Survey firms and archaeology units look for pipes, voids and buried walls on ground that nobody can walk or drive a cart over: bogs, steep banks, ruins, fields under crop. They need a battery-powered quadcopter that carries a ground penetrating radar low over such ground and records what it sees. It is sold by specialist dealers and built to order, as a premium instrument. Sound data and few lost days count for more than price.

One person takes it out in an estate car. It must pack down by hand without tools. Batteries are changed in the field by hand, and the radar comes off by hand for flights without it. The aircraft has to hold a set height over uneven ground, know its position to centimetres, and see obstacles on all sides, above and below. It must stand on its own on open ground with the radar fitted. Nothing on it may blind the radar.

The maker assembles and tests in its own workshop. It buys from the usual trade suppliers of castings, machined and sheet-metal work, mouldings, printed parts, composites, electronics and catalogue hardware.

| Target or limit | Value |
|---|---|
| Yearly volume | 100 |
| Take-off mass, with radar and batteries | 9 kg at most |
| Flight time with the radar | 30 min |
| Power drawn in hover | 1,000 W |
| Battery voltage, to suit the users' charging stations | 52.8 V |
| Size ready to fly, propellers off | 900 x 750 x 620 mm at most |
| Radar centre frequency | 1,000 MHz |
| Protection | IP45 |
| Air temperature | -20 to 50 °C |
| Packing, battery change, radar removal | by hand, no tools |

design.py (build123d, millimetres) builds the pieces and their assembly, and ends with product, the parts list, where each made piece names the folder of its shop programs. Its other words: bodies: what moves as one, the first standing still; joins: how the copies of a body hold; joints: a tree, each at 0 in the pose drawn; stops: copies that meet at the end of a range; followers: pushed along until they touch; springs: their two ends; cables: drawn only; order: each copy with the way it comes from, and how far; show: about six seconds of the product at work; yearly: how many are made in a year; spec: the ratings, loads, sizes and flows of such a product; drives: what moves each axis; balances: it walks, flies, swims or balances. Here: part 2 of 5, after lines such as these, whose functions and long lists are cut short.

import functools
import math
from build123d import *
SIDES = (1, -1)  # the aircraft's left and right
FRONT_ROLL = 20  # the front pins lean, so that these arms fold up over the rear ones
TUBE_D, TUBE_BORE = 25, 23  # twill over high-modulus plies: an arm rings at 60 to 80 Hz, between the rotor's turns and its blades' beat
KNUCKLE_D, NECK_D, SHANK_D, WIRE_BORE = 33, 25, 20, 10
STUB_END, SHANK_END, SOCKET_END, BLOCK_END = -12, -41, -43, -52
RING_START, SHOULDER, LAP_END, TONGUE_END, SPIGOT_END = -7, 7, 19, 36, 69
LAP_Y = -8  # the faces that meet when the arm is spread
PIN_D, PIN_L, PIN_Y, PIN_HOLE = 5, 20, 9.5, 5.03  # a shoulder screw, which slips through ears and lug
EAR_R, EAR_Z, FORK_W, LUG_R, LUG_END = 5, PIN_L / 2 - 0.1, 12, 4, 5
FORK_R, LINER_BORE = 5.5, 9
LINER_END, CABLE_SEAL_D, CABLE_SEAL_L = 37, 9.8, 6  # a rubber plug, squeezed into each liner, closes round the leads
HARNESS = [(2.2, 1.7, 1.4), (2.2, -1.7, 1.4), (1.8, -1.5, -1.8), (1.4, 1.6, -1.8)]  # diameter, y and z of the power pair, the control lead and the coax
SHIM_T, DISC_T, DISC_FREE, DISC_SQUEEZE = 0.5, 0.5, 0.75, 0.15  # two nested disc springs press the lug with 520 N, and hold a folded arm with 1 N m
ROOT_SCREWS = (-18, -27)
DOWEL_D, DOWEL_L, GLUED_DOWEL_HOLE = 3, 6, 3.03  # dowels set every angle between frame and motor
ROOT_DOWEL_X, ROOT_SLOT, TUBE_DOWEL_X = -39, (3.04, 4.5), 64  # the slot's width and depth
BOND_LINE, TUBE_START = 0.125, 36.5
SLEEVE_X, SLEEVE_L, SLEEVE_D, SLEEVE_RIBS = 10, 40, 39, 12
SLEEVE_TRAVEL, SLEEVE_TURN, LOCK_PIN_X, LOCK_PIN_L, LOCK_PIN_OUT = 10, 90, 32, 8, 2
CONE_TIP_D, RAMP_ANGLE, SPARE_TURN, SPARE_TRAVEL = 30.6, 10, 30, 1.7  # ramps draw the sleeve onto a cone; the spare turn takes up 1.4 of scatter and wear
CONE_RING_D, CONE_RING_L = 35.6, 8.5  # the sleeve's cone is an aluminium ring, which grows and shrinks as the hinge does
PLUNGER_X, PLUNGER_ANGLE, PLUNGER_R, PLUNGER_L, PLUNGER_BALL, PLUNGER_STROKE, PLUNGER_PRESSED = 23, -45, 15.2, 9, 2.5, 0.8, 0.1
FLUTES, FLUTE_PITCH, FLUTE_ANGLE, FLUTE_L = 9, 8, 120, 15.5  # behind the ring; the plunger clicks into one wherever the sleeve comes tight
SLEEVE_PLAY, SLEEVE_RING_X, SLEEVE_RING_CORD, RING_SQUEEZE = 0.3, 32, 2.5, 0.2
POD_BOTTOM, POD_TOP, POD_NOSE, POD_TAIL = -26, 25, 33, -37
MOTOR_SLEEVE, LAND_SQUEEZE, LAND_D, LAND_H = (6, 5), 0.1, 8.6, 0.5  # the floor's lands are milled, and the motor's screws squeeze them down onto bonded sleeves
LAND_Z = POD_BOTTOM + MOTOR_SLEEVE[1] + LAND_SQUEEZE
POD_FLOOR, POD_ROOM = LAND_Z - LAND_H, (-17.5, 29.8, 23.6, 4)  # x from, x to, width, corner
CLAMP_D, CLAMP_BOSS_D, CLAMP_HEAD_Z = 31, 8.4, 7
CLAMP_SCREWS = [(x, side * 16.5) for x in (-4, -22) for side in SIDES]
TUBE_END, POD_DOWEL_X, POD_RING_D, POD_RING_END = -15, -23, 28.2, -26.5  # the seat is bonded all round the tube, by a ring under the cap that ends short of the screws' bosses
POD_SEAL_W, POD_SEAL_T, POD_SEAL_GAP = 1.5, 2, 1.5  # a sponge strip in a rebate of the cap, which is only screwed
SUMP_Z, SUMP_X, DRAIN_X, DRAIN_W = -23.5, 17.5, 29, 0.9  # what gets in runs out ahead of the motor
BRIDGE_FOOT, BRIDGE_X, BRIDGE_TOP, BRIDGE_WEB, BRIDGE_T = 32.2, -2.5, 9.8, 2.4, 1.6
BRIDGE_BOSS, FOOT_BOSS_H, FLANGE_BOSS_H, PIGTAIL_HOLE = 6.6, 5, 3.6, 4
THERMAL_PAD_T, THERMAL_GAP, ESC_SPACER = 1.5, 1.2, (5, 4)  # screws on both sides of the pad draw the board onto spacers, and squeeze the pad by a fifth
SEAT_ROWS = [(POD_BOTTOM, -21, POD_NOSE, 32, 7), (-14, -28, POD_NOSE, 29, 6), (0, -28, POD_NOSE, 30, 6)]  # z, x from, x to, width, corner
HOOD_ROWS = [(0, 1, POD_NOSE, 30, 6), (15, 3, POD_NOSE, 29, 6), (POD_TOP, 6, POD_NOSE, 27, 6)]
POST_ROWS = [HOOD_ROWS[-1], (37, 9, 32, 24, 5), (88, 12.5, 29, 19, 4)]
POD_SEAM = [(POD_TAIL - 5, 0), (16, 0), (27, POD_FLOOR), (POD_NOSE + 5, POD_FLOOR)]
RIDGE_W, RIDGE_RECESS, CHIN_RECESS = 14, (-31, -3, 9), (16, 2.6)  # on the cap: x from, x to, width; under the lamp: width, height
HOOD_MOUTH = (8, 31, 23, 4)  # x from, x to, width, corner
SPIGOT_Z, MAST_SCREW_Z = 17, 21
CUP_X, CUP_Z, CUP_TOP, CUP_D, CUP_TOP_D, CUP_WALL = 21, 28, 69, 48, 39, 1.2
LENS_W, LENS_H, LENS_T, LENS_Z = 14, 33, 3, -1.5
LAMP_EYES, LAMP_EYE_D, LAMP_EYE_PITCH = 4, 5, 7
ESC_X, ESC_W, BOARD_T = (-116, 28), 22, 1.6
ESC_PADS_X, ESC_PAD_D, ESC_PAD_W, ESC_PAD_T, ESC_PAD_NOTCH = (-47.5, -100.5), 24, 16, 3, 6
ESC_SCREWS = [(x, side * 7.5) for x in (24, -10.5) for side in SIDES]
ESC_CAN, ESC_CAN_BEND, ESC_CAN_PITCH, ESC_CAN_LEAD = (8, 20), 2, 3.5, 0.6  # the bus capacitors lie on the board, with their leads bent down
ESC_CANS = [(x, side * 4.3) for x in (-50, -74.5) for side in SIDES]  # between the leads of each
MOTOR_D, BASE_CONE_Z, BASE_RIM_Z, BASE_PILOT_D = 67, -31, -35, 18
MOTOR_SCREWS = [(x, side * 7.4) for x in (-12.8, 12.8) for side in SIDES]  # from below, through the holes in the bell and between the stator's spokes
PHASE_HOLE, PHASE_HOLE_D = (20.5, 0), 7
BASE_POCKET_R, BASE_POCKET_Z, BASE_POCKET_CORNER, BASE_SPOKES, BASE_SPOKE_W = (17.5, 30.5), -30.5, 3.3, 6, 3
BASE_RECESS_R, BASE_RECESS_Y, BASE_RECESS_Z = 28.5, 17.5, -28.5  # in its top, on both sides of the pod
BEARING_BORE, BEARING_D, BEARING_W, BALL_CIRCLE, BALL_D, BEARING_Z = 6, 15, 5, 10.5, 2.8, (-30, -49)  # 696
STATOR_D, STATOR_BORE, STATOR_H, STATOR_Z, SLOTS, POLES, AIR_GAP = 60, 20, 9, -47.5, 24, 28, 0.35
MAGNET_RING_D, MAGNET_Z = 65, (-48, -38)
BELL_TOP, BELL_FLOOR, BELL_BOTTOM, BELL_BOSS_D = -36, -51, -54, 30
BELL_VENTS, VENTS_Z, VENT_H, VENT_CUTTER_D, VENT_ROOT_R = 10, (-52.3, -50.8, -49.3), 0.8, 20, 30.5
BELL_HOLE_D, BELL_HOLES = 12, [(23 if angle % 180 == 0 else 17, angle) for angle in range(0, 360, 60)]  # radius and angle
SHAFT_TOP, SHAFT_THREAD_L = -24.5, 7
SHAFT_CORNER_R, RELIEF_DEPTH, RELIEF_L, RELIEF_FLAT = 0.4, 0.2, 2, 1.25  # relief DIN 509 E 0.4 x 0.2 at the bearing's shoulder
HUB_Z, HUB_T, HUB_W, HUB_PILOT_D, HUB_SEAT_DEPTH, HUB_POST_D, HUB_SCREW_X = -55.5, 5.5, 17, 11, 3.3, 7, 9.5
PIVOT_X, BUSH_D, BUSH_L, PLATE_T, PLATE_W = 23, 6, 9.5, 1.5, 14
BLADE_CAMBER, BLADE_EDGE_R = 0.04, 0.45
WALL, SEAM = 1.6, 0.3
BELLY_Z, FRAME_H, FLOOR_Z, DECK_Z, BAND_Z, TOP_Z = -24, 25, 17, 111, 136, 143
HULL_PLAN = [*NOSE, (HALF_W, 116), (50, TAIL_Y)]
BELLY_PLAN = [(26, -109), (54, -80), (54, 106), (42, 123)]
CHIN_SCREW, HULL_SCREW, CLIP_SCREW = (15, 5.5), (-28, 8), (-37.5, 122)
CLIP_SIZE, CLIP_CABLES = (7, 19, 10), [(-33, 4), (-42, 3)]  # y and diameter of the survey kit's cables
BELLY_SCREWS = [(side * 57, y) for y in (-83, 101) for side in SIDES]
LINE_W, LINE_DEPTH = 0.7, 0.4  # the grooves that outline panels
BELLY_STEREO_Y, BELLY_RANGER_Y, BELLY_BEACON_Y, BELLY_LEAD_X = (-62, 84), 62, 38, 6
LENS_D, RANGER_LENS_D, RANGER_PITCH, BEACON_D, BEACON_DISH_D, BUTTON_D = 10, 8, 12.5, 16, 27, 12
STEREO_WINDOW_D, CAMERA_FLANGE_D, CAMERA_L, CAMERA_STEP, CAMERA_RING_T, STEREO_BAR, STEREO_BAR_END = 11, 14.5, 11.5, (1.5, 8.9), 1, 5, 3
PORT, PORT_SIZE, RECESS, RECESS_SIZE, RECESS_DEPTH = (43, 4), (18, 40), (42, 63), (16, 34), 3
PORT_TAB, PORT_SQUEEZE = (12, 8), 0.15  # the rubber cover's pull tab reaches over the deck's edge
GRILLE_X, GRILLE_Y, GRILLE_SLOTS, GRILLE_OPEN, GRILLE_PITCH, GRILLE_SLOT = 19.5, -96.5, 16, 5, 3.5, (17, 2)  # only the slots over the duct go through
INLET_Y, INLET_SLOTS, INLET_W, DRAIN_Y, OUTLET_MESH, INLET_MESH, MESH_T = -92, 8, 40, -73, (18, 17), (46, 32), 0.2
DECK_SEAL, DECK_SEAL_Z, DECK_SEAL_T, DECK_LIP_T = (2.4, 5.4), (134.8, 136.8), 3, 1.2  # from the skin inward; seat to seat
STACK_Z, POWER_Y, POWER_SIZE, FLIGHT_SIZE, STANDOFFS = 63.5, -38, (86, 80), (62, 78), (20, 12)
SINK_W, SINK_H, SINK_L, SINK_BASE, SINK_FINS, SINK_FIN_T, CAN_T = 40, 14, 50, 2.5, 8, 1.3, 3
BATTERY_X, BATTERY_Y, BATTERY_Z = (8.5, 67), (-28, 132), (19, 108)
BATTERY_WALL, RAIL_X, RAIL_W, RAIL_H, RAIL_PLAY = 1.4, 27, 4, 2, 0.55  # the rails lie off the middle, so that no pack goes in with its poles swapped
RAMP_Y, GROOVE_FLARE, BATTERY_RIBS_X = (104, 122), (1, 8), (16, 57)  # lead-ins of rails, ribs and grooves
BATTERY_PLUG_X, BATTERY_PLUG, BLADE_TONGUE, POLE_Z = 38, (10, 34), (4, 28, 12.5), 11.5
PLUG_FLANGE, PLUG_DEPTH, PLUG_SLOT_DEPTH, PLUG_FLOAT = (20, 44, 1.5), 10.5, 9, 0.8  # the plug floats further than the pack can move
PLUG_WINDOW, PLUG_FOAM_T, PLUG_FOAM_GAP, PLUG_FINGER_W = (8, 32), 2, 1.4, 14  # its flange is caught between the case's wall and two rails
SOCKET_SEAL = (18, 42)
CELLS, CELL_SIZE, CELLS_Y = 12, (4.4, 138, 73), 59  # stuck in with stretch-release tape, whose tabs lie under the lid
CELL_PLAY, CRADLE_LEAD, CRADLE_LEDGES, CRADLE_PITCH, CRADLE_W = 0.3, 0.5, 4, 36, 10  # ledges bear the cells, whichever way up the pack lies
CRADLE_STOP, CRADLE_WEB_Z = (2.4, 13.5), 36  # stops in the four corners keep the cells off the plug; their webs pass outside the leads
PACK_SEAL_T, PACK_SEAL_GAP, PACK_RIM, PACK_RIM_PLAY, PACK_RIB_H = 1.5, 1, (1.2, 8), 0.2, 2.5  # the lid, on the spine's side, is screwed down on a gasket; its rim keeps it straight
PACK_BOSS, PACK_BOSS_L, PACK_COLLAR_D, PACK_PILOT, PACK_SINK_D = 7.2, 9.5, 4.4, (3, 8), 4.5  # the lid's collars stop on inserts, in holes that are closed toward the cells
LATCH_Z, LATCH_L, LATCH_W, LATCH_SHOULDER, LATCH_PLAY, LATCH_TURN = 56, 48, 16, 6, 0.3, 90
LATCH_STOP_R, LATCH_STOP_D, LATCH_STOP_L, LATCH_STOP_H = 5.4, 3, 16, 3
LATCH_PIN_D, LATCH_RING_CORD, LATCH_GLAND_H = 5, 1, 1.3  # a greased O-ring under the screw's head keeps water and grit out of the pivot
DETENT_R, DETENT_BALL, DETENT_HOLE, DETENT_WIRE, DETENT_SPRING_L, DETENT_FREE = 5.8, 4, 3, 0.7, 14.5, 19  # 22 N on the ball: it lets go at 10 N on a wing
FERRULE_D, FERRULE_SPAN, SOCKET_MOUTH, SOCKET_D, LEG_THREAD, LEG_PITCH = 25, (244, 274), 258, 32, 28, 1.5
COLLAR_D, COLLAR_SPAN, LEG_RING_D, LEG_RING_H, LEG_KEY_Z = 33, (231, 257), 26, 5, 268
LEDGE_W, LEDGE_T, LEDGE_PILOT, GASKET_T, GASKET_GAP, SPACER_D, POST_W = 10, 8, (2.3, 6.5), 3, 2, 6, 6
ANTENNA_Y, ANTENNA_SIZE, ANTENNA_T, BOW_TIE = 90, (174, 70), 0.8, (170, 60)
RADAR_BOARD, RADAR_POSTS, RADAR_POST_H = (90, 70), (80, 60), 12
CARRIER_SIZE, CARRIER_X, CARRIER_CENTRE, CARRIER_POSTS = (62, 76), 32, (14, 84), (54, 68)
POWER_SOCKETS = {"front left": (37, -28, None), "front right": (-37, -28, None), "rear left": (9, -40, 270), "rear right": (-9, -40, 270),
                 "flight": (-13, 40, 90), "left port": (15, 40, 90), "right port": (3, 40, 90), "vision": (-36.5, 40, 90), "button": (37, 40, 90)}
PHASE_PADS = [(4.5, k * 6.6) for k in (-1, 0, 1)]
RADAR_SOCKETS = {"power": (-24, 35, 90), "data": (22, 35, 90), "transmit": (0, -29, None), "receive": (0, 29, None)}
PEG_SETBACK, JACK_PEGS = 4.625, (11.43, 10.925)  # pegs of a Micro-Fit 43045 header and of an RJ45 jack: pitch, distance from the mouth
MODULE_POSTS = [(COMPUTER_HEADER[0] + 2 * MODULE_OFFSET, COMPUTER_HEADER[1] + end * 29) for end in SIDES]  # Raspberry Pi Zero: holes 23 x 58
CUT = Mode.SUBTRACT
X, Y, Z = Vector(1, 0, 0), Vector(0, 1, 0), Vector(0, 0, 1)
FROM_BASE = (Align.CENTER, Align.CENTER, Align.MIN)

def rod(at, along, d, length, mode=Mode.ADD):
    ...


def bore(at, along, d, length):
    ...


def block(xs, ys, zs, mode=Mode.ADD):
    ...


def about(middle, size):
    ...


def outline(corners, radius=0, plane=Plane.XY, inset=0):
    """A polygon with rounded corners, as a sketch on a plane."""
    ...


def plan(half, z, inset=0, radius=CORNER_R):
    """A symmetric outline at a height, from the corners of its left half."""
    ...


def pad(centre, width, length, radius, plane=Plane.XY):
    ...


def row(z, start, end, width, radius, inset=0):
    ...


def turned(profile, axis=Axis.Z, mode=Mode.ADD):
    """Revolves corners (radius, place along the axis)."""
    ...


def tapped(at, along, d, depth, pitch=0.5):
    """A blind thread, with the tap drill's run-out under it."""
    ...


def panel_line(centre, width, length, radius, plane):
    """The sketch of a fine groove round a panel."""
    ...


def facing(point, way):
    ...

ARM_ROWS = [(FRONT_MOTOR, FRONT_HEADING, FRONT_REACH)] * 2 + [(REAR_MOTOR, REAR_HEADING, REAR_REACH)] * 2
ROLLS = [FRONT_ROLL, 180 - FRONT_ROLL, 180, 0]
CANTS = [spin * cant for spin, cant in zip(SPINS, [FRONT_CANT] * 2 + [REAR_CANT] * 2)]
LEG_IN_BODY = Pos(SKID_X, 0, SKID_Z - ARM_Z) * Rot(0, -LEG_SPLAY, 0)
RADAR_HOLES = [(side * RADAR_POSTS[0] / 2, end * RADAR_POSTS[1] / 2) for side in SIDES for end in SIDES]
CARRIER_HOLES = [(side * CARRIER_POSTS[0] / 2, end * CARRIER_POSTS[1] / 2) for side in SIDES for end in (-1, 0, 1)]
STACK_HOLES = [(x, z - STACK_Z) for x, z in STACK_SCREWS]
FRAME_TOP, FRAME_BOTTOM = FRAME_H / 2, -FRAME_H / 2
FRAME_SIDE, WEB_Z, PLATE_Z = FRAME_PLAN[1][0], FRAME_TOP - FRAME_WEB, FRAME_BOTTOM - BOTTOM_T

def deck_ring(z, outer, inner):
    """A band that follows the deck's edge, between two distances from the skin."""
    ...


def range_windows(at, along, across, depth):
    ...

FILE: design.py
def make_belly_cover():
    with BuildPart() as cover:
        loft([plan(BELLY_PLAN, BELLY_Z), plan(HULL_PLAN, FRAME_BOTTOM)])
        loft([plan(BELLY_PLAN, BELLY_Z + WALL, 0.2), plan(HULL_PLAN, FRAME_BOTTOM, 2.8)], mode=CUT)
        for x, y in BELLY_SCREWS:
            rod((x, y, PLATE_Z), -Z, 9, 6)
            bore((x, y, PLATE_Z - 2.5), -Z, 6.4, 12)
            bore((x, y, PLATE_Z), -Z, 4.2, 4)
        with Locations(LEG_IN_BODY, Rot(0, 0, 180) * LEG_IN_BODY):
            bore((0, 0, COLLAR_SPAN[0]), Z, SOCKET_D + 1, 60)
        for y in BELLY_STEREO_Y:
            bore((0, y, BELLY_Z), Z, STEREO_WINDOW_D, 3)
        range_windows((0, BELLY_RANGER_Y, BELLY_Z), Z, X, 3)
        bore((0, BELLY_BEACON_Y, BELLY_Z), Z, BEACON_D + 0.3, 3)
        with Locations((0, INLET_Y, BELLY_Z)):  # air inlet
            with GridLocations(0, GRILLE_PITCH, 1, INLET_SLOTS):
                Box(INLET_W, GRILLE_SLOT[1], 2 * WALL + 1, mode=CUT)
        block(about(0, INLET_W), about(DRAIN_Y, DRAIN_W), (BELLY_Z, BELLY_Z + WALL), CUT)  # drain
    return cover.part


def make_deck_gasket():
    with BuildPart() as gasket:
        extrude(deck_ring(0, *DECK_SEAL), DECK_SEAL_T, dir=Z)
    return gasket.part


def make_port_cover():
    """Rubber, squeezed into its recess, and pulled out by its tab."""
    width, length = (size + 2 * PORT_SQUEEZE for size in PORT_SIZE)
    with BuildPart() as cover:
        extrude(pad((0, 0), width, length, 3), RECESS_DEPTH)
        extrude(pad((-PORT_TAB[0] / 2, 0), PORT_SIZE[0] + PORT_TAB[0], PORT_TAB[1], 2), RECESS_DEPTH)
    return cover.part


def make_cable_clip():
    """The origin is on the deck's flank, at the screw."""
    thick, length, high = CLIP_SIZE
    with BuildPart() as clip:
        block((0, thick), about(0, length), about(0, high))
        chamfer(clip.edges().group_by(Axis.X)[-1], 1)
        for y, d in CLIP_CABLES:
            bore((d / 2, y - CLIP_SCREW[0], -high / 2), Z, d, high)
            block((0, d / 2), about(y - CLIP_SCREW[0], d), about(0, high), CUT)
        bore((0, 0, 0), X, 2.4, thick)
        bore((thick - 1.5, 0, 0), X, 4.6, 2)
    return clip.part


def heat_sink_section():
    pitch = (SINK_W - SINK_FIN_T) / (SINK_FINS - 1)
    corners = [(SINK_W / 2, 0), (-SINK_W / 2, 0)]
    for k in range(SINK_FINS):
        x = -SINK_W / 2 + k * pitch
        corners += [(x, SINK_BASE)] * (k > 0) + [(x, SINK_H), (x + SINK_FIN_T, SINK_H)] + [(x + SINK_FIN_T, SINK_BASE)] * (k < SINK_FINS - 1)
    return corners


def make_heat_sink():
    with BuildPart() as sink:
        extrude(outline(heat_sink_section()), SINK_L / 2, both=True)
    return sink.part


def circuit_board(size, *hole_sets, thickness=BOARD_T, centre=(0, 0)):
    with BuildPart() as board:
        extrude(pad(centre, *size, 2), thickness)
        for d, holes in hole_sets:
            for x, y in holes:
                bore((x, y, 0), Z, d, thickness)
    return board.part


def peg(socket, setback=PEG_SETBACK, aside=0):
    return socket[0] + aside, socket[1] - setback


def make_power_board():
    tails = [(side * BATTERY_PLUG_X, pole * POLE_Z) for side in SIDES for pole in SIDES]
    return circuit_board(POWER_SIZE, (3.2, STACK_HOLES + tails), (3, [peg(POWER_SOCKETS[name]) for name in ("left port", "right port", "vision")]))


def make_flight_controller():
    return circuit_board(FLIGHT_SIZE, (3.2, STACK_HOLES))


def make_speed_controller():
    leads = [(x, y + side * ESC_CAN_PITCH / 2) for x, y in ESC_CANS for side in SIDES]
    return circuit_board((ESC_X[1] - ESC_X[0], ESC_W), (2.7, ESC_SCREWS), (1.75, PHASE_PADS), (ESC_CAN_LEAD + 0.2, leads), centre=(sum(ESC_X) / 2, 0))


def make_bus_capacitor():
    (d, length), bend = ESC_CAN, 1
    with BuildPart() as capacitor:
        rod((-ESC_CAN_BEND, 0, d / 2), -X, d, length)
        for side in SIDES:
            y = side * ESC_CAN_PITCH / 2
            with BuildLine() as wire:
                FilletPolyline((0, y, -BOARD_T - 0.5), (0, y, d / 2), (-ESC_CAN_BEND - 1, y, d / 2), radius=bend)
            with BuildSketch(Plane.XY.offset(-BOARD_T - 0.5)) as section:
                with Locations((0, y)):
                    Circle(ESC_CAN_LEAD / 2)
            sweep(section.sketch, wire.line)
    return capacitor.part


def make_controller_pad():
    """One above and one below the speed controller are squeezed into the arm tube, whose axis is Z, and hold its free end. Water passes the notch."""
    with BuildPart() as cushion:
        Cylinder(ESC_PAD_D / 2, ESC_PAD_T, align=FROM_BASE)
        block(about(0, ESC_PAD_W), (-TUBE_D, -BOARD_T / 2), (0, ESC_PAD_T), Mode.INTERSECT)
        bore((0, -TUBE_BORE / 2, 0), Z, ESC_PAD_NOTCH, ESC_PAD_T)
    return cushion.part


def make_radar_board():
    jack = [peg(RADAR_SOCKETS["data"], JACK_PEGS[1], side * JACK_PEGS[0] / 2) for side in SIDES]
    return circuit_board(RADAR_BOARD, (3.2, RADAR_HOLES), (3.25, jack), (3, [peg(RADAR_SOCKETS["power"])]))


def make_antenna_board():
    return circuit_board(ANTENNA_SIZE, thickness=ANTENNA_T)


def make_carrier_board():
    return circuit_board(CARRIER_SIZE, (2.7, CARRIER_HOLES + MODULE_POSTS))


# Batteries: one pack serves both sides, turned over about its length. The origin is the middle of its height

BATTERY_H = BATTERY_Z[1] - BATTERY_Z[0]
BATTERY_MID = sum(BATTERY_Z) / 2
PLUG_Y = BATTERY_Y[0] + BATTERY_WALL + PLUG_FOAM_GAP
PACK_L, PACK_Y, PACK_LID_X = BATTERY_Y[1] - BATTERY_Y[0], sum(BATTERY_Y) / 2, BATTERY_X[0] + BATTERY_WALL
PACK_MOUTH_X = PACK_LID_X + PACK_SEAL_GAP
PACK_SCREWS = [(PACK_Y + k * (PACK_L - PACK_BOSS) / 2, end * (BATTERY_H - PACK_BOSS) / 2) for k in (-1, 0, 1) for end in SIDES]


def pack_mouth(plane, inset=0):
    """The opening between the pack's walls and its screws' bosses."""
    with BuildSketch(plane) as mouth:
        with Locations((PACK_Y, 0)):
            Rectangle(PACK_L - 2 * (BATTERY_WALL + inset), BATTERY_H - 2 * (BATTERY_WALL + inset))
        with Locations(*PACK_SCREWS):
            RectangleRounded(PACK_BOSS + 2 * inset, PACK_BOSS + 2 * inset, 1 + inset, mode=CUT)
    return mouth.sketch


def cell_cradle():
    """Ledges and stops round the cells, each on a web from the wall. They begin behind the lid's rim."""
    length, high = [size + 2 * CELL_PLAY for size in CELL_SIZE[1:]]
    start, wall = PACK_LID_X + PACK_RIM[1] + CELL_PLAY, BATTERY_WALL
    mouth = Plane((start, CELLS_Y, 0), x_dir=Y, z_dir=X)
    with BuildPart() as cradle:
        with BuildSketch(mouth):
            with GridLocations(CRADLE_PITCH, 0, CRADLE_LEDGES, 1):
                Rectangle(CRADLE_W, high + 2 * wall)
                Rectangle(wall, BATTERY_H)
            with GridLocations(length + CRADLE_STOP[0], BATTERY_H - CRADLE_STOP[1], 2, 2):
                Rectangle(*CRADLE_STOP)
            with Locations(*[(PACK_Y - CELLS_Y, end * CRADLE_WEB_Z) for end in SIDES]):
                Rectangle(PACK_L, wall)
            Rectangle(length, high, mode=CUT)
        extrude(amount=BATTERY_X[1] - start)
        with BuildSketch(mouth):
            Rectangle(length + 2 * CRADLE_LEAD, high + 2 * CRADLE_LEAD)
        extrude(amount=CRADLE_LEAD, taper=45, mode=CUT)
    return cradle.part


def pack_room():
    """The hollow of the case, which leaves the cradle standing."""
    (inner, outer), (front, rear), wall = BATTERY_X, BATTERY_Y, BATTERY_WALL
    half = BATTERY_H / 2 - wall
    corners = [(inner, -half), (outer - wall - 3.2, -half), (outer - wall, 3.2 - half), (outer - wall, half - 3.2), (outer - wall - 3.2, half), (inner, half)]
    with BuildPart() as room:
        extrude(outline(corners, plane=Plane.XZ.offset(-front - wall)), rear - front - 2 * wall, dir=Y)
        add(cell_cradle(), mode=CUT)
    return room.part


def make_battery_case():
    outer, (front, rear), wall = BATTERY_X[1], BATTERY_Y, BATTERY_WALL
    recess, seat, (flare, flare_l) = [size + 2 * PLUG_FLOAT for size in PLUG_FLANGE[:2]], PLUG_Y + PLUG_FLANGE[2], GROOVE_FLARE
    with BuildPart() as case:
        block((PACK_MOUTH_X, outer), BATTERY_Y, about(0, BATTERY_H))
        chamfer(case.edges().filter_by(Axis.Y).group_by(Axis.X)[-1], 4)
        half = BATTERY_H / 2 - wall
        add(pack_room(), mode=CUT)
        extrude(outline([(outer - 5, front + 1), (outer - 1, front + 1), (outer - 1, front + 8)]), half - 2, both=True)
        for end, y, length in ((1, front, 6), (-1, rear, 1.5)):  # bevels of the outer face
            extrude(outline([(outer - length / 2, y), (outer, y), (outer, y + end * length)]), BATTERY_H, both=True, mode=CUT)
        for end in SIDES:  # grooves for the rails, flared at the mouth
            edge, deep, half_w = end * BATTERY_H / 2, RAIL_H + RAIL_PLAY, RAIL_W / 2 + RAIL_PLAY
            block(about(RAIL_X, 2 * (half_w + wall)), BATTERY_Y, (edge, edge - end * (deep + wall)))
            block(about(RAIL_X, 2 * (half_w + wall + flare)), (front, front + flare_l), (edge, edge - end * (deep + wall + flare)))
            groove = lambda y, more: outline([(RAIL_X + a * (half_w + more), z) for a, z in ((-1, edge), (1, edge), (1, edge - end * (deep + more)), (-1, edge - end * (deep + more)))], plane=Plane.XZ.offset(-y))
            loft([groove(front, flare), groove(front + flare_l, 0), groove(rear, 0)], ruled=True, mode=CUT)
        for y, z in PACK_SCREWS:
            extrude(pad((y, z), PACK_BOSS, PACK_BOSS, 1, Plane.YZ.offset(PACK_MOUTH_X)), PACK_BOSS_L)
            bore((PACK_MOUTH_X, y, z), X, *PACK_PILOT)
        # the plug's pocket, open toward the lid
        mouth, far = about(BATTERY_PLUG_X, recess[0])
        block((mouth, far + wall), (front, seat + wall), about(0, recess[1] + 2 * wall))
        block((mouth, far), (front + wall, seat), about(0, recess[1]), CUT)
        block((mouth, BATTERY_PLUG_X + BATTERY_PLUG[0] / 2 + PLUG_FLOAT), (seat, seat + wall), about(0, BATTERY_PLUG[1] + 2 * PLUG_FLOAT), CUT)
        block(about(BATTERY_PLUG_X, PLUG_WINDOW[0]), (front, front + wall), about(0, PLUG_WINDOW[1]), CUT)
        extrude(pad((-13, 0), 16, 46, 3, Plane.YZ.offset(outer)), -LINE_DEPTH, mode=CUT)
        for z in (17, 10, 3, -4):
            bore((outer, -13, z), -X, 2, 0.6)
        extrude(pad((-13, -15), 7, 9, 1.5, Plane.YZ.offset(outer - LINE_DEPTH)), LINE_DEPTH)
        extrude(panel_line((62, 0), 124, 68, 3, Plane.YZ.offset(outer)), -LINE_DEPTH, mode=CUT)
    return case.part


def foam_frame(outside, inside, thickness):
    with BuildPart() as frame:
        extrude(pad((0, 0), *outside, 1), thickness)
        Box(*inside, thickness, align=FROM_BASE, mode=CUT)
    return frame.part


def make_plug_cushion():
    return foam_frame(PLUG_FLANGE[:2], PLUG_WINDOW, PLUG_FOAM_T)


def make_socket_gasket():
    """Seals the bulkhead and the contacts, and keeps the pack pressed back against the latch."""
    return foam_frame(SOCKET_SEAL, [size + 1 for size in BLADE_TONGUE[:2]], GASKET_T)


def make_battery_gasket():
    """Flat, as it is cut; X and Y are the pack's Y and Z."""
    with BuildPart() as gasket:
        block(BATTERY_Y, about(0, BATTERY_H), (0, PACK_SEAL_T))
        extrude(pack_mouth(Plane.XY), PACK_SEAL_T, mode=CUT)
        for y, z in PACK_SCREWS:
            bore((y, z, 0), Z, PACK_COLLAR_D, PACK_SEAL_T)
    return gasket.part

def make_battery_lid():
    inner, front, wall, (rim_t, rim_h), inside = BATTERY_X[0], BATTERY_Y[0], BATTERY_WALL, PACK_RIM, Plane.YZ.offset(PACK_LID_X)
    with BuildPart() as lid:
        block((inner, PACK_LID_X), BATTERY_Y, about(0, BATTERY_H))
        extrude(pack_mouth(inside, PACK_RIM_PLAY), rim_h)
        chamfer(lid.faces().sort_by(Axis.X)[-1].edges(), 0.4)
        extrude(pack_mouth(inside, PACK_RIM_PLAY + rim_t), rim_h, mode=CUT)
        block((PACK_LID_X + PACK_RIB_H, PACK_LID_X + rim_h), about(CELLS_Y, CELL_SIZE[1] + 2), about(0, CELL_SIZE[2] + 2), CUT)  # over the cells the rim is low
        with Locations(Plane((PACK_LID_X, PACK_Y, 0), x_dir=Y, z_dir=X)):  # ribs
            with GridLocations(32, 0, 4, 1):
                Box(1.2, BATTERY_H - 2 * wall - 1, PACK_RIB_H, align=FROM_BASE)
            with GridLocations(0, 17, 1, 4):
                Box(PACK_L - 2 * wall - 1, 1.6, PACK_RIB_H, align=FROM_BASE)
        finger = BATTERY_PLUG_X - PLUG_FLANGE[0] / 2 - PLUG_FLOAT  # closes the plug's pocket
        block((PACK_LID_X, finger), (front + wall + 0.3, PLUG_Y + PLUG_FLANGE[2]), about(0, PLUG_FINGER_W))
        for y, z in PACK_SCREWS:
            rod((PACK_LID_X, y, z), X, PACK_COLLAR_D, PACK_SEAL_GAP)
        with Locations(*[facing((inner, y, z), -X) for y, z in PACK_SCREWS]):
            CounterSinkHole(1.3, PACK_SINK_D / 2, wall + PACK_SEAL_GAP, 90)
    return lid.part


LATCH_GLAND_D = LATCH_PIN_D + 2 * (1 - RING_SQUEEZE) * LATCH_RING_CORD


def make_battery_latch():
    """Z is the pivot, pointing aft from the spine's end; the wings lie along X."""
    (inner, outer), pin_r, depth = about(LATCH_STOP_R, LATCH_STOP_D + 0.5), LATCH_STOP_D / 2, LATCH_STOP_H + 0.5
    with BuildPart() as latch:
        extrude(pad((0, 0), LATCH_L, LATCH_W, 5, Plane.XY.offset(LATCH_PLAY)), LATCH_SHOULDER - LATCH_PLAY)
        for side in SIDES:
            extrude(pad((side * 15.5, 0), 17, 5, 2.4, Plane.XY.offset(LATCH_SHOULDER)), 5.5)
            for end in SIDES:  # lead-ins, which push a pack home
                lead = [(end * LATCH_W / 2, LATCH_PLAY), (end * (LATCH_W / 2 - 3), LATCH_PLAY), (end * LATCH_W / 2, LATCH_PLAY + 1.2)]
                extrude(outline(lead, plane=Plane.YZ.offset(side * LATCH_W / 2)), LATCH_L, dir=side * X, mode=CUT)
        bore((0, 0, 0), Z, LATCH_PIN_D + 0.3, LATCH_SHOULDER)
        bore((0, 0, LATCH_SHOULDER), -Z, LATCH_GLAND_D, LATCH_GLAND_H)
        with Locations(facing((0, 0, LATCH_SHOULDER), -Z)):
            Cone(LATCH_GLAND_D / 2 + 0.3, LATCH_GLAND_D / 2, 0.3, align=FROM_BASE, mode=CUT)
        revolve(outline([(inner, 0), (outer, 0), (outer, depth), (inner, depth)], plane=Plane.XZ), Axis.Z, LATCH_TURN, mode=CUT)
        block((inner, outer), (-pin_r, 0), (0, depth), CUT)
        block((-pin_r, 0), (inner, outer), (0, depth), CUT)
        for turn in (0, LATCH_TURN):  # the detent's holes: shut, and open
            bore((-DETENT_R * Y).rotate(Axis.Z, -turn), Z, DETENT_HOLE, 2)
    return latch.part


def make_detent_spring():
    return tube(DETENT_BALL, DETENT_BALL - 2 * DETENT_WIRE, DETENT_SPRING_L)


# Arms

KNUCKLE_R, SHANK_R, TIP_R = KNUCKLE_D / 2, SHANK_D / 2 - 0.02, CONE_TIP_D / 2
TAPER = (KNUCKLE_R - TIP_R) / (LAP_END - SLEEVE_X)
ROOT_END, SPIGOT_R, SPIGOT_ROOM_R = LAP_END - 0.2, TUBE_BORE / 2 - BOND_LINE, 9.5
ROOT_PROFILE = [(WIRE_BORE / 2, SHANK_END), (SHANK_R - 0.5, SHANK_END), (SHANK_R, SHANK_END + 0.5), (SHANK_R, STUB_END), (NECK_D / 2, STUB_END), (NECK_D / 2, RING_START),
                (KNUCKLE_R, RING_START), (KNUCKLE_R, SLEEVE_X), (KNUCKLE_R - TAPER * (ROOT_END - SLEEVE_X), ROOT_END), (WIRE_BORE / 2, ROOT_END)]
TONGUE_PROFILE = [(WIRE_BORE / 2, -LUG_END), (KNUCKLE_R, -LUG_END), (KNUCKLE_R, SLEEVE_X), (TIP_R, LAP_END), (TIP_R, TONGUE_END - 0.5), (TIP_R - 0.5, TONGUE_END), (SPIGOT_R, TONGUE_END),
                  (SPIGOT_R, SPIGOT_END - 0.5), (SPIGOT_R - 0.5, SPIGOT_END), (SPIGOT_ROOM_R, SPIGOT_END), (SPIGOT_ROOM_R, TONGUE_END - 1), (WIRE_BORE / 2, TONGUE_END - 1)]
LUG_Z = (SHIM_T - FORK_W / 2, FORK_W / 2 - DISC_T - DISC_FREE + DISC_SQUEEZE)
FLAT_Y = PIN_Y - EAR_R - FORK_R
PLUNGER_WAY = Y.rotate(Axis.X, PLUNGER_ANGLE)


def hinge_root(roll):
    """The fork and the lap that the sleeve goes over. Its screws and its slot stand upright when the pin leans by roll."""
    far, ear_top = KNUCKLE_D, PIN_Y + EAR_R
    with BuildPart() as root:
        turned(ROOT_PROFILE, Axis.X)
        with BuildSketch() as waste:
            Polygon((EAR_R, LAP_Y), (far, LAP_Y), (far, far), (RING_START, far), (RING_START, ear_top), (EAR_R, ear_top), align=None)
            fillet(waste.vertices().sort_by_distance((EAR_R, ear_top))[0], EAR_R)
        extrude(amount=far, both=True, mode=CUT)
        extrude(pad((far / 2 - WIRE_BORE / 2, 0), far, FORK_W, FORK_R, Plane.YZ.offset(RING_START)), EAR_R - RING_START, mode=CUT)
        for side in SIDES:  # flats for the pin's head and washer
            extrude(pad((FLAT_Y + far / 2, side * (EAR_Z + far / 2)), far, far, FORK_R, Plane.YZ.offset(RING_START)), EAR_R - RING_START, mode=CUT)
        bore((0, PIN_Y, -far / 2), Z, PIN_HOLE, far)
        with Locations(Rot(-roll, 0, 0)):
            block((SHANK_END, SHANK_END + ROOT_SLOT[1]), about(0, ROOT_SLOT[0]), about(0, far), CUT)
            for x in ROOT_SCREWS:
                bore((x, 0, -SHANK_D), Z, 3, 2 * SHANK_D)
    return root.part


def make_front_left_hinge_root():
    return hinge_root(FRONT_ROLL)


def make_front_right_hinge_root():
    return hinge_root(-FRONT_ROLL)


def make_rear_hinge_root():
    return hinge_root(0)


def make_hinge_tongue():
    far = KNUCKLE_D
    with BuildPart() as lug:
        with BuildSketch(Plane.XY.offset(LUG_Z[0])) as side_view:
            Polygon((-LUG_END, PIN_Y - LUG_END), (SHOULDER, PIN_Y - LUG_END), (SHOULDER, PIN_Y + LUG_END), (-LUG_END, PIN_Y + LUG_END), align=None)
            fillet(side_view.vertices().group_by(Axis.X)[0], LUG_R)
        extrude(amount=LUG_Z[1] - LUG_Z[0])
    with BuildPart() as tongue:
        turned(TONGUE_PROFILE, Axis.X)
        block((-far, SHOULDER), about(0, 2 * far), about(0, 2 * far), CUT)
        add(lug.part)
        block((0, LAP_END), (-far, LAP_Y), about(0, 2 * far), CUT)
        bore((-far, 0, 0), X, WIRE_BORE, far + SHOULDER)
        bore((0, PIN_Y, -far / 2), Z, PIN_HOLE, far)
        for side in SIDES:
            bore((LOCK_PIN_X, side * TIP_R, 0), -side * Y, DOWEL_D + 0.1, LOCK_PIN_L - LOCK_PIN_OUT)
            bore((TUBE_DOWEL_X, 0, 0), side * Y, GLUED_DOWEL_HOLE, far)
        bore(PLUNGER_X * X, PLUNGER_WAY, 4, far)
        bore(PLUNGER_X * X, -PLUNGER_WAY, 3.3, far)  # for the plunger's driver
    return tongue.part


SLEEVE_R, SLEEVE_STEP = TIP_R + SLEEVE_PLAY / 2, TONGUE_END - SLEEVE_X + SPARE_TRAVEL
CONE_RING_PROFILE = [(KNUCKLE_R + 0.3, 0), (KNUCKLE_R - TAPER * 0.6, 0.6), (SLEEVE_R, (KNUCKLE_R - SLEEVE_R) / TAPER), (SLEEVE_R, CONE_RING_L), (CONE_RING_D / 2, CONE_RING_L), (CONE_RING_D / 2, 0)]
SLEEVE_BORE = [(CONE_RING_D / 2 + 0.05, 0), (CONE_RING_D / 2 + 0.05, CONE_RING_L), (SLEEVE_R, CONE_RING_L), (SLEEVE_R, SLEEVE_STEP), (TUBE_D / 2 + 0.3, SLEEVE_STEP)]
BALL_R = PLUNGER_R + PLUNGER_STROKE - PLUNGER_PRESSED - PLUNGER_BALL / 2  # to the middle of the plunger's ball


def bayonet_groove():
    """The room for the pin that stands along +Y when the sleeve is locked: a ramp round, and a way out along the sleeve."""
    pin_x, half, play, inner, outer = LOCK_PIN_X - SLEEVE_X, DOWEL_D / 2, 0.3, TUBE_D / 2, TIP_R + LOCK_PIN_OUT + 0.4
    start, end = pin_x - half - outer * math.tan(math.radians(RAMP_ANGLE)) - play, pin_x + half + SPARE_TRAVEL
    with BuildPart() as groove:
        section = outline([(start, inner), (end, inner), (end, outer), (start, outer)], plane=Plane.XY.rotated((-SPARE_TURN - 5, 0, 0)))
        revolve(section, Axis.X, SLEEVE_TURN + SPARE_TURN + 5)
        with Locations(Pos(pin_x, 0) * Rot(0, -RAMP_ANGLE, 0)):
            block((-SLEEVE_L, -half), about(0, SLEEVE_D), about(0, SLEEVE_D), CUT)
        with Locations(Rot(SLEEVE_TURN, 0, 0)):
            block((pin_x - SLEEVE_TRAVEL - half, end), (inner, outer), (-half - 2 * play, half))
    return groove.part


def make_arm_sleeve():
    """Locked: the ramps bear on the tongue's two pins, and the cone ring presses lap and tongue together. The bore is sintered a little small, and turned to size."""
    tube_r, groove, flank = SLEEVE_BORE[-1][0], bayonet_groove(), math.radians(FLUTE_ANGLE / 2)
    ring, ring_r = about(SLEEVE_RING_X, 1.3 * SLEEVE_RING_CORD), TUBE_D / 2 + (1 - RING_SQUEEZE) * SLEEVE_RING_CORD
    flute_r = BALL_R + PLUNGER_BALL / 2 / math.sin(flank)
    with BuildPart() as sleeve:
        turned([(tube_r, 0), (SLEEVE_D / 2 - 0.6, 0), (SLEEVE_D / 2, 0.6), (SLEEVE_D / 2, 33), (15, SLEEVE_L), (tube_r, SLEEVE_L)], Axis.X)
        for k in range(SLEEVE_RIBS):
            rib = outline([(1, 18), (1, 19.6), (2.5, 20.4), (31, 20.4), (34, 18)], plane=Plane.XY.rotated((360 / SLEEVE_RIBS * k, 0, 0)))
            extrude(rib, 2.6, both=True)
        turned([(0, 0), *SLEEVE_BORE, (tube_r, ring[0]), (ring_r, ring[0]), (ring_r, ring[1]), (0, ring[1])], Axis.X, CUT)
        for side, turn in zip(SIDES, (0, 180)):
            add(Rot(turn, 0, 0) * groove, mode=CUT)
            bore((LOCK_PIN_X - SLEEVE_X, side * (TIP_R + LOCK_PIN_OUT), 0), side * Y, DOWEL_D + 0.3, SLEEVE_D)  # the pin is put in through here
        flute = outline([(flute_r, 0), (flute_r - 1, math.tan(flank)), (flute_r - 1, -math.tan(flank))], plane=Plane.YZ)
        for k in range(FLUTES):
            extrude(Rot(PLUNGER_ANGLE + FLUTE_PITCH * (k - FLUTES // 2), 0, 0) * flute, FLUTE_L, mode=CUT)
    return sleeve.part


def make_cone_ring():
    with BuildPart() as ring:
        turned(CONE_RING_PROFILE, Axis.X)
    return ring.part


def cable_seal_body():
    r = CABLE_SEAL_D / 2
    with BuildPart() as body:
        turned([(0, 0), (r - 0.8, 0), (r, 1), (r, CABLE_SEAL_L - 1), (r - 0.8, CABLE_SEAL_L), (0, CABLE_SEAL_L)], Axis.X)
    return body.part


def make_cable_seal():
    """As it is moulded. The leads are greased, and slide in it as the arm folds."""
    with BuildPart() as seal:
        add(cable_seal_body())
        for d, y, z in HARNESS:
            bore((0, y, z), X, d, CABLE_SEAL_L)
    return seal.part


def tube(d, bore_d, length, along=Z):
    with BuildPart() as part:
        rod((0, 0, 0), along, d, length)
        bore((0, 0, 0), along, bore_d, length)
    return part.part


def make_arm_tube(arm):
    """In the pod's coordinates. The angle between its dowel holes gives the motor its lean."""
    reach, across = ARM_ROWS[arm][2], Y.rotate(Axis.X, ROLLS[arm] - CANTS[arm])
    with BuildPart() as part:
        rod((TUBE_END, 0, 0), -X, TUBE_D, reach - TUBE_START + TUBE_END)
        bore((TUBE_END, 0, 0), -X, TUBE_BORE, reach)
        bore((POD_DOWEL_X, 0, 0), -Z, GLUED_DOWEL_HOLE, TUBE_D)
        bore((TUBE_DOWEL_X - reach) * X - across * TUBE_D, across, GLUED_DOWEL_HOLE, 2 * TUBE_D)
    return part.part


@functools.cache
def pod():
    """Seat and cap as one hollow body. The seat is bonded to the tube; with the cap off, speed controller and heat bridge draw out over its nose."""
    (room_start, room_end, room_w, _), ridge_top, (recess_start, recess_end, recess_w) = POD_ROOM, CLAMP_D / 2 + 0.5, RIDGE_RECESS
    with BuildPart() as body:
        loft([row(*r) for r in SEAT_ROWS], ruled=True)
        loft([row(*r) for r in HOOD_ROWS], ruled=True)
        rod((POD_TAIL, 0, 0), X, CLAMP_D, 8 - POD_TAIL)
        block((POD_TAIL + 3, 4), about(0, RIDGE_W), (0, ridge_top))
        extrude(row(ridge_top, recess_start, recess_end, recess_w, 1.5), -LINE_DEPTH, mode=CUT)
        for x, y in CLAMP_SCREWS:
            rod((x, y, -9), Z, CLAMP_BOSS_D, 22)
            block(about(x, CLAMP_BOSS_D), (0, y), (-9, 13))
            with Locations((x, y, -9)):
                Cone(2, CLAMP_BOSS_D / 2, 3, align=(Align.CENTER, Align.CENTER, Align.MAX))
        # tube seat, and the rooms for the speed controller, its heat bridge and the wires
        bore((POD_TAIL, 0, 0), X, TUBE_D + 0.1, TUBE_END - POD_TAIL + 0.2)
        bore((TUBE_END, 0, 0), X, TUBE_BORE + 0.6, 9 - TUBE_END)
        extrude(row(POD_FLOOR, *POD_ROOM), -POD_FLOOR, mode=CUT)
        block((room_start, 0), about(0, room_w), (POD_FLOOR, 0), CUT)
        extrude(row(0, 0, *POD_ROOM[1:]), 3, mode=CUT)
        extrude(row(0, *HOOD_MOUTH), POD_TOP, mode=CUT)
        extrude(row(SUMP_Z, SUMP_X, *POD_ROOM[1:]), POD_FLOOR - SUMP_Z, mode=CUT)
    return body.part


def under_seam(shift=0):
    return outline([*POD_SEAM, (POD_SEAM[-1][0], 2 * POD_BOTTOM), (POD_SEAM[0][0], 2 * POD_BOTTOM)], plane=Plane.XZ, inset=-shift)


def seam_band(low, high):
    """A band along the inside of the cap's edge and over the tube's end, between two distances from the seat."""
    start, around = TUBE_END - POD_SEAL_T, (2 * POD_TAIL, *POD_ROOM[1:])
    with BuildPart() as band:
        extrude(row(POD_BOTTOM, *around, -POD_SEAL_W), POD_TOP - POD_BOTTOM)
        extrude(row(POD_BOTTOM, *around), POD_TOP - POD_BOTTOM, mode=CUT)
        extrude(under_seam(high), CLAMP_D, both=True, mode=Mode.INTERSECT)
        block((3 * POD_TAIL, start), about(0, CLAMP_D), (POD_BOTTOM, POD_TOP), CUT)
        rod((start, 0, 0), X, TUBE_D + 2 * high, POD_SEAL_T)
        bore((start, 0, 0), X, TUBE_D + 2 * low, POD_SEAL_T)
        extrude(under_seam(low), CLAMP_D, both=True, mode=CUT)
    return band.part


def make_pod_seal():
    """As it is stuck into the cap, before it is squeezed."""
    return seam_band(POD_SEAL_GAP - POD_SEAL_T, POD_SEAL_GAP)


def make_pod_seat():
    with BuildPart() as seat:
        add(pod())
        extrude(under_seam(), CLAMP_D, both=True, mode=Mode.INTERSECT)
        add(Pos(POD_TAIL, 0) * tube(POD_RING_D, TUBE_D + 0.1, POD_RING_END - POD_TAIL, X))
        for x, y in CLAMP_SCREWS:
            bore((x, y, 0), -Z, 4, 7.5)
        rod((*PHASE_HOLE, SUMP_Z), Z, PHASE_HOLE_D + 2.4, POD_FLOOR - SUMP_Z)
        for x, y in MOTOR_SCREWS:
            rod((x, y, POD_FLOOR), Z, LAND_D, LAND_H)
            bore((x, y, POD_BOTTOM), Z, MOTOR_SLEEVE[0] + 0.1, LAND_Z - POD_BOTTOM)
        bore((POD_DOWEL_X, 0, 0), -Z, GLUED_DOWEL_HOLE, -POD_BOTTOM)
        bore((0, 0, POD_BOTTOM), Z, BASE_PILOT_D + 0.05, POD_FLOOR - POD_BOTTOM)
        bore((*PHASE_HOLE, POD_BOTTOM), Z, PHASE_HOLE_D, POD_FLOOR - POD_BOTTOM)
        block(about(DRAIN_X, DRAIN_W), about(0, 8), (POD_BOTTOM, SUMP_Z), CUT)
        extrude(pad((0, (POD_BOTTOM + POD_FLOOR) / 2), *CHIN_RECESS, 0.8, Plane.YZ.offset(POD_NOSE)), -0.8, mode=CUT)
    return seat.part


def make_pod_cap():
    with BuildPart() as cap:
        add(pod())
        extrude(under_seam(), CLAMP_D, both=True, mode=CUT)
        bore((POD_TAIL, 0, 0), X, POD_RING_D + 0.4, POD_RING_END - POD_TAIL + 0.2)
        add(make_pod_seal(), mode=CUT)
        for x, y in CLAMP_SCREWS:
            bore((x, y, 0), Z, 3.4, CLAMP_HEAD_Z)
            bore((x, y, CLAMP_HEAD_Z), Z, 6, POD_TOP)
        block((POD_ROOM[1], POD_NOSE + 1), about(0, LENS_W - 4), about(LENS_Z, LENS_H - 6), CUT)
        bore((0, 0, MAST_SCREW_Z), X, 5, HOOD_MOUTH[0] - 1.5)
        bore((0, 0, MAST_SCREW_Z), X, 2.6, HOOD_MOUTH[0] + 1)
    return cap.part


BRIDGE_Z, FLANGE_Z = -BOARD_T / 2 - THERMAL_GAP, -BOARD_T / 2 - ESC_SPACER[1]


def heat_bridge_section():
    """Corners (x, z): a foot, a web, and a flange with a raised land. Foot and flange have thick ends for their threads."""
    foot, web, land = about(0, BRIDGE_FOOT), about(BRIDGE_X, BRIDGE_WEB), about(BRIDGE_X, BRIDGE_TOP)
    flange = [about(ESC_SCREWS[n][0], BRIDGE_BOSS)[k] for k, n in enumerate((-1, 0))]

    def flank(k, inward):
        return [(foot[k], LAND_Z), (foot[k], LAND_Z + FOOT_BOSS_H), (foot[k] + inward, LAND_Z + FOOT_BOSS_H), (foot[k] + inward, LAND_Z + BRIDGE_T), (web[k], LAND_Z + BRIDGE_T),
                (web[k], FLANGE_Z - BRIDGE_T), (flange[k] + inward, FLANGE_Z - BRIDGE_T), (flange[k] + inward, FLANGE_Z - FLANGE_BOSS_H), (flange[k], FLANGE_Z - FLANGE_BOSS_H),
                (flange[k], FLANGE_Z), (land[k], FLANGE_Z), (land[k], BRIDGE_Z)]
    return flank(1, -BRIDGE_BOSS) + flank(0, BRIDGE_BOSS)[::-1]


def make_heat_bridge():
    """Carries the speed controller. Its foot is the nut of the motor's screws, and roofs the bearings; its web leads the heat to the motor's base, in the propeller's wind."""
    with BuildPart() as bridge:
        extrude(outline(heat_bridge_section(), plane=Plane.XZ), ESC_W / 2, both=True)
        for x, y in MOTOR_SCREWS:
            bore((x, y, LAND_Z), Z, 3, FOOT_BOSS_H)
        for d, holes in ((2.5, ESC_SCREWS), (PIGTAIL_HOLE, PHASE_PADS)):
            for x, y in holes:
                bore((x, y, FLANGE_Z), -Z, d, FLANGE_BOSS_H)
    return bridge.part


def mast_spigot():
    """The foot of an antenna post or cup, which plugs into the pod's cap."""
    extrude(row(SPIGOT_Z, *HOOD_MOUTH, 0.15), POD_TOP - SPIGOT_Z + 1)
    extrude(row(SPIGOT_Z, HOOD_MOUTH[0] + 6, HOOD_MOUTH[1] - 1.6, HOOD_MOUTH[2] - 3.2, 2.5), POD_TOP - SPIGOT_Z + 1, mode=CUT)
    bore((HOOD_MOUTH[0], 0, MAST_SCREW_Z), X, 1.8, 7)


def make_antenna_post():
    with BuildPart() as post:
        loft([row(*r) for r in POST_ROWS], ruled=True)
        fillet(post.edges().group_by(Axis.Z)[-1], 1)
        rooms = [(POD_TOP + 1, *POST_ROWS[0][1:]), POST_ROWS[1], (POST_ROWS[2][0] - 1.5, *POST_ROWS[2][1:])]
        loft([row(*r, 1.5) for r in rooms], ruled=True, mode=CUT)
        mast_spigot()
        extrude(outline([(25, 31), (31.6, 31), (28.3, 87), (25, 87)], plane=Plane.XZ), 1.5, both=True)  # rib that the antenna is stuck to
    return post.part


def make_cup_base():
    with BuildPart() as base:
        with Locations((CUP_X, 0, POD_TOP)):
            Cone(16.5, CUP_D / 2, CUP_Z - POD_TOP - 1, align=FROM_BASE)
        rod((CUP_X, 0, CUP_Z), -Z, CUP_D, 1)
        rod((CUP_X, 0, CUP_Z), Z, CUP_D - 2 * CUP_WALL - 0.9, 2.5)
        bore((CUP_X, 0, CUP_Z), Z, CUP_D - 2 * CUP_WALL - 3.4, 2.5)
        mast_spigot()
        bore((CUP_X, 0, POD_TOP), Z, 10, 4)
    return base.part


def make_antenna_cup():
    high = CUP_TOP - CUP_Z
    with BuildPart() as cup:
        Cone(CUP_D / 2, CUP_TOP_D / 2, high, align=FROM_BASE)
        fillet(cup.edges().group_by(Axis.Z)[-1], 2)
        Cone(CUP_D / 2 - CUP_WALL, CUP_TOP_D / 2 - CUP_WALL, high - CUP_WALL - 0.3, align=FROM_BASE, mode=CUT)
    return cup.part


def make_lamp_lens():
    with BuildPart() as lens:
        extrude(pad((0, 0), LENS_W, LENS_H, 2, Plane.YZ), LENS_T)
        chamfer(lens.edges().group_by(Axis.X)[-1], 1)
        block((0, 1.5), about(0, 8.4), about(0, 24.4), CUT)
        with Locations(Plane.YZ.offset(LENS_T - LINE_DEPTH)):
            with GridLocations(0, LAMP_EYE_PITCH, 1, LAMP_EYES):
                Cylinder(LAMP_EYE_D / 2, LINE_DEPTH, align=FROM_BASE, mode=CUT)
    return lens.part


# Motors, in the pod's coordinates

BASE_TOP, BASE_TUBE_R = POD_BOTTOM + 2, STATOR_BORE / 2 - 0.02
BASE_PROFILE = [(6.7, BASE_TOP), (BASE_PILOT_D / 2 - 0.4, BASE_TOP), (BASE_PILOT_D / 2, BASE_TOP - 0.4), (BASE_PILOT_D / 2, POD_BOTTOM), (27, POD_BOTTOM), (MOTOR_D / 2, BASE_CONE_Z),
                (MOTOR_D / 2, BASE_RIM_Z), (11.5, BASE_RIM_Z), (11.5, STATOR_Z + STATOR_H), (BASE_TUBE_R, STATOR_Z + STATOR_H), (BASE_TUBE_R, BEARING_Z[1] + 0.4), (BASE_TUBE_R - 0.4, BEARING_Z[1]),
                (BEARING_D / 2 + 0.3, BEARING_Z[1]), (BEARING_D / 2, BEARING_Z[1] + 0.3), (BEARING_D / 2, BEARING_Z[0] + BEARING_W), (6.7, BEARING_Z[0] + BEARING_W)]
PILOT_R = HUB_PILOT_D / 2 - 0.02
BELL_PROFILE = [(MAGNET_RING_D / 2 + 0.3, BELL_TOP), (MOTOR_D / 2, BELL_TOP), (MOTOR_D / 2, BELL_BOTTOM + 0.6), (MOTOR_D / 2 - 0.6, BELL_BOTTOM), (BELL_BOSS_D / 2, BELL_BOTTOM),
                (BELL_BOSS_D / 2, HUB_Z), (PILOT_R, HUB_Z), (PILOT_R, HUB_Z - 2.6), (PILOT_R - 0.4, HUB_Z - 3), (BEARING_BORE / 2, HUB_Z - 3), (BEARING_BORE / 2, BELL_FLOOR - 0.4),
                (BEARING_BORE / 2 + 0.4, BELL_FLOOR), (31.5, BELL_FLOOR), (31.5, MAGNET_Z[0]), (MAGNET_RING_D / 2, MAGNET_Z[0]), (MAGNET_RING_D / 2, BELL_TOP - 0.3)]
JOURNAL_R, BELL_SEAT_R, SHAFT_COLLAR_R, SHAFT_END = BEARING_BORE / 2 - 0.003, BEARING_BORE / 2 + 0.015, 4.2, HUB_Z - 2.8
RELIEF = [(JOURNAL_R, BEARING_Z[1] + RELIEF_L), (JOURNAL_R - RELIEF_DEPTH, BEARING_Z[1] + RELIEF_FLAT), (JOURNAL_R - RELIEF_DEPTH, BEARING_Z[1])]
SHAFT_PROFILE = [(0, SHAFT_TOP), (JOURNAL_R - 0.3, SHAFT_TOP), (JOURNAL_R, SHAFT_TOP - 0.3), *RELIEF, (SHAFT_COLLAR_R, BEARING_Z[1]), (SHAFT_COLLAR_R, BELL_FLOOR),
                 (BELL_SEAT_R, BELL_FLOOR), (BELL_SEAT_R, SHAFT_END + 0.4), (BEARING_BORE / 2 - 0.3, SHAFT_END), (0, SHAFT_END)]
SPACER_L = BEARING_Z[0] - BEARING_Z[1] - BEARING_W
SPACER_PROFILE = [(6.5, 0), (BEARING_D / 2 - 0.05, 0), (BEARING_D / 2 - 0.05, SPACER_L), (6.5, SPACER_L)]
BUSH_PROFILE = [(2.1, 0), (BUSH_D / 2, 0), (BUSH_D / 2, BUSH_L), (2.1, BUSH_L)]


def base_pockets():
    """Pockets between the spokes; the spoke on +X is left wide for the phase wires."""
    with BuildSketch(Plane.XY.offset(BASE_RIM_Z)) as pockets:
        Circle(BASE_POCKET_R[1])
        Circle(BASE_POCKET_R[0], mode=CUT)
        with PolarLocations(MOTOR_D / 4, BASE_SPOKES):
            Rectangle(MOTOR_D / 2, BASE_SPOKE_W, mode=CUT)
        with Locations((MOTOR_D / 4, 0)):
            Rectangle(MOTOR_D / 2, PHASE_HOLE_D + 3, mode=CUT)
        fillet(pockets.vertices(), BASE_POCKET_CORNER)
    return pockets.sketch


def base_recesses():
    with BuildSketch(Plane.XY.offset(BASE_RECESS_Z)) as recesses:
        Circle(BASE_RECESS_R)
        Rectangle(MOTOR_D, 2 * BASE_RECESS_Y, mode=CUT)
        fillet(recesses.vertices(), BASE_POCKET_CORNER)
    return recesses.sketch


def make_motor_base():
    with BuildPart() as base:
        turned(BASE_PROFILE)
        extrude(base_pockets(), BASE_POCKET_Z - BASE_RIM_Z, dir=Z, mode=CUT)
        extrude(base_recesses(), POD_BOTTOM - BASE_RECESS_Z, dir=Z, mode=CUT)
        for x, y in MOTOR_SCREWS:
            bore((x, y, POD_BOTTOM), -Z, 3.4, POD_BOTTOM - BASE_RIM_Z)
        bore((*PHASE_HOLE, POD_BOTTOM), -Z, PHASE_HOLE_D, POD_BOTTOM - BASE_RIM_Z)
    return base.part


def make_motor_bell():
    with BuildPart() as bell:
        turned(BELL_PROFILE)
        with Locations(*[(0, 0, z) for z in VENTS_Z]):
            with PolarLocations(VENT_ROOT_R + VENT_CUTTER_D / 2, BELL_VENTS):
                Cylinder(VENT_CUTTER_D / 2, VENT_H, align=FROM_BASE, mode=CUT)
        for radius, angle in BELL_HOLES:
            bore((radius * X).rotate(Axis.Z, angle) + HUB_Z * Z, Z, BELL_HOLE_D, BELL_FLOOR - HUB_Z)
        for side in SIDES:
            bore((side * HUB_SCREW_X, 0, HUB_Z), Z, 3, BELL_FLOOR - HUB_Z)
    return bell.part


def make_motor_shaft():
    with BuildPart() as shaft:
        turned(SHAFT_PROFILE)
        corners = (RELIEF[-1], (BELL_SEAT_R, BELL_FLOOR))
        fillet([edge for edge in shaft.edges().filter_by(GeomType.CIRCLE) if any(math.dist((edge.radius, edge.arc_center.Z), corner) < 0.01 for corner in corners)], SHAFT_CORNER_R)
        tapped((0, 0, SHAFT_TOP), -Z, 3, SHAFT_THREAD_L)
    return shaft.part


def make_bearing_spacer():
    with BuildPart() as spacer:
        turned(SPACER_PROFILE)
    return spacer.part

def stator_teeth():
    with BuildSketch(Plane.XY.offset(STATOR_Z)) as sheet:
        Circle(STATOR_D / 2)
        Circle(STATOR_D / 2 - 1, mode=CUT)
        with PolarLocations(STATOR_D / 2, SLOTS, 180 / SLOTS):
            Rectangle(4, 1.6, mode=CUT)
        with PolarLocations(25.2, SLOTS):
            Rectangle(8.4, 2.4)
        Circle(21.5)
        Circle(19, mode=CUT)
        Circle(STATOR_BORE / 2 + 1.5)
        with PolarLocations(15, 6):
            Rectangle(9, 2)
        Circle(STATOR_BORE / 2, mode=CUT)
    return sheet.sketch


def make_stator_stack():
    with BuildPart() as stack:
        extrude(stator_teeth(), STATOR_H, dir=Z)
    return stack.part


def make_stator_windings():
    middle = STATOR_Z + STATOR_H / 2
    with BuildPart() as windings:
        with Locations((0, 0, middle)):
            with PolarLocations(25.2, SLOTS):
                Box(7, 5.2, STATOR_H + 4.4)
                Box(7, 2.4, STATOR_H, mode=CUT)
        turned([(20.5, STATOR_Z + STATOR_H + 0.6), (22.5, STATOR_Z + STATOR_H + 0.6), (22.5, STATOR_Z + STATOR_H + 2), (20.5, STATOR_Z + STATOR_H + 2)])  # links and star point
    return windings.part


def make_magnet_ring():
    face_r = STATOR_D / 2 + AIR_GAP
    with BuildPart() as ring:
        with BuildSketch(Plane.XY.offset(MAGNET_Z[0])):
            Circle(MAGNET_RING_D / 2 - 0.02)
            Circle(MAGNET_RING_D / 2 - 0.9, mode=CUT)
            with PolarLocations(face_r + 0.75, POLES):
                Rectangle(1.5, 5.2)
        extrude(amount=MAGNET_Z[1] - MAGNET_Z[0])
    return ring.part


# Propellers

HUB_FACE = HUB_Z - HUB_T


def make_propeller_hub():
    with BuildPart() as hub:
        with BuildSketch(Plane.XY.offset(HUB_FACE)):
            SlotCenterToCenter(2 * PIVOT_X, HUB_W)
        extrude(amount=HUB_T)
        rod((0, 0, HUB_FACE), -Z, HUB_POST_D, BUSH_L)
        bore((0, 0, HUB_Z), -Z, HUB_PILOT_D, HUB_SEAT_DEPTH)
        for side in SIDES:
            bore((side * HUB_SCREW_X, 0, HUB_Z), -Z, 3.4, HUB_T)
            bore((side * PIVOT_X, 0, HUB_Z), -Z, 4, HUB_T)
    return hub.part


def make_clamp_plate():
    with BuildPart() as plate:
        with BuildSketch():
            SlotCenterToCenter(2 * PIVOT_X, PLATE_W)
            with GridLocations(2 * PIVOT_X, 0, 2, 1):
                Circle(2.1, mode=CUT)
            with GridLocations(2 * HUB_SCREW_X, 0, 2, 1):
                Circle(3, mode=CUT)  # for the key
        extrude(amount=PLATE_T)
    return plate.part


def make_pivot_bush():
    with BuildPart() as bush:
        turned(BUSH_PROFILE)
    return bush.part


def blade_surface(station, share, face):
    """y and z on the upper (1) or lower (-1) face of an aerofoil, at a share of its chord."""
    _, lead, trail, angle, thickness, rise = station
    chord, swell = lead - trail, 2 * math.sqrt(share * (1 - share))
    y, half = lead - share * chord, (thickness / 2 - BLADE_EDGE_R) * swell * (1.25 - 0.6 * share) + BLADE_EDGE_R * math.tanh(5 * swell)
    return y, y * math.tan(math.radians(angle)) + rise + BLADE_CAMBER * chord * swell ** 2 * min(angle / 8, 1) + face * half


def blade_faces(station, hand):
    """Upper and lower curve of one aerofoil, from the leading to the trailing edge."""
    curves = [[blade_surface(station, (1 - math.cos(math.pi * k / 12)) / 2, face) for k in range(13)] for face in SIDES]
    return [Edge.make_spline([(station[0] - PIVOT_X, hand * y, z) for y, z in curve], parameters=list(range(13))) for curve in curves]
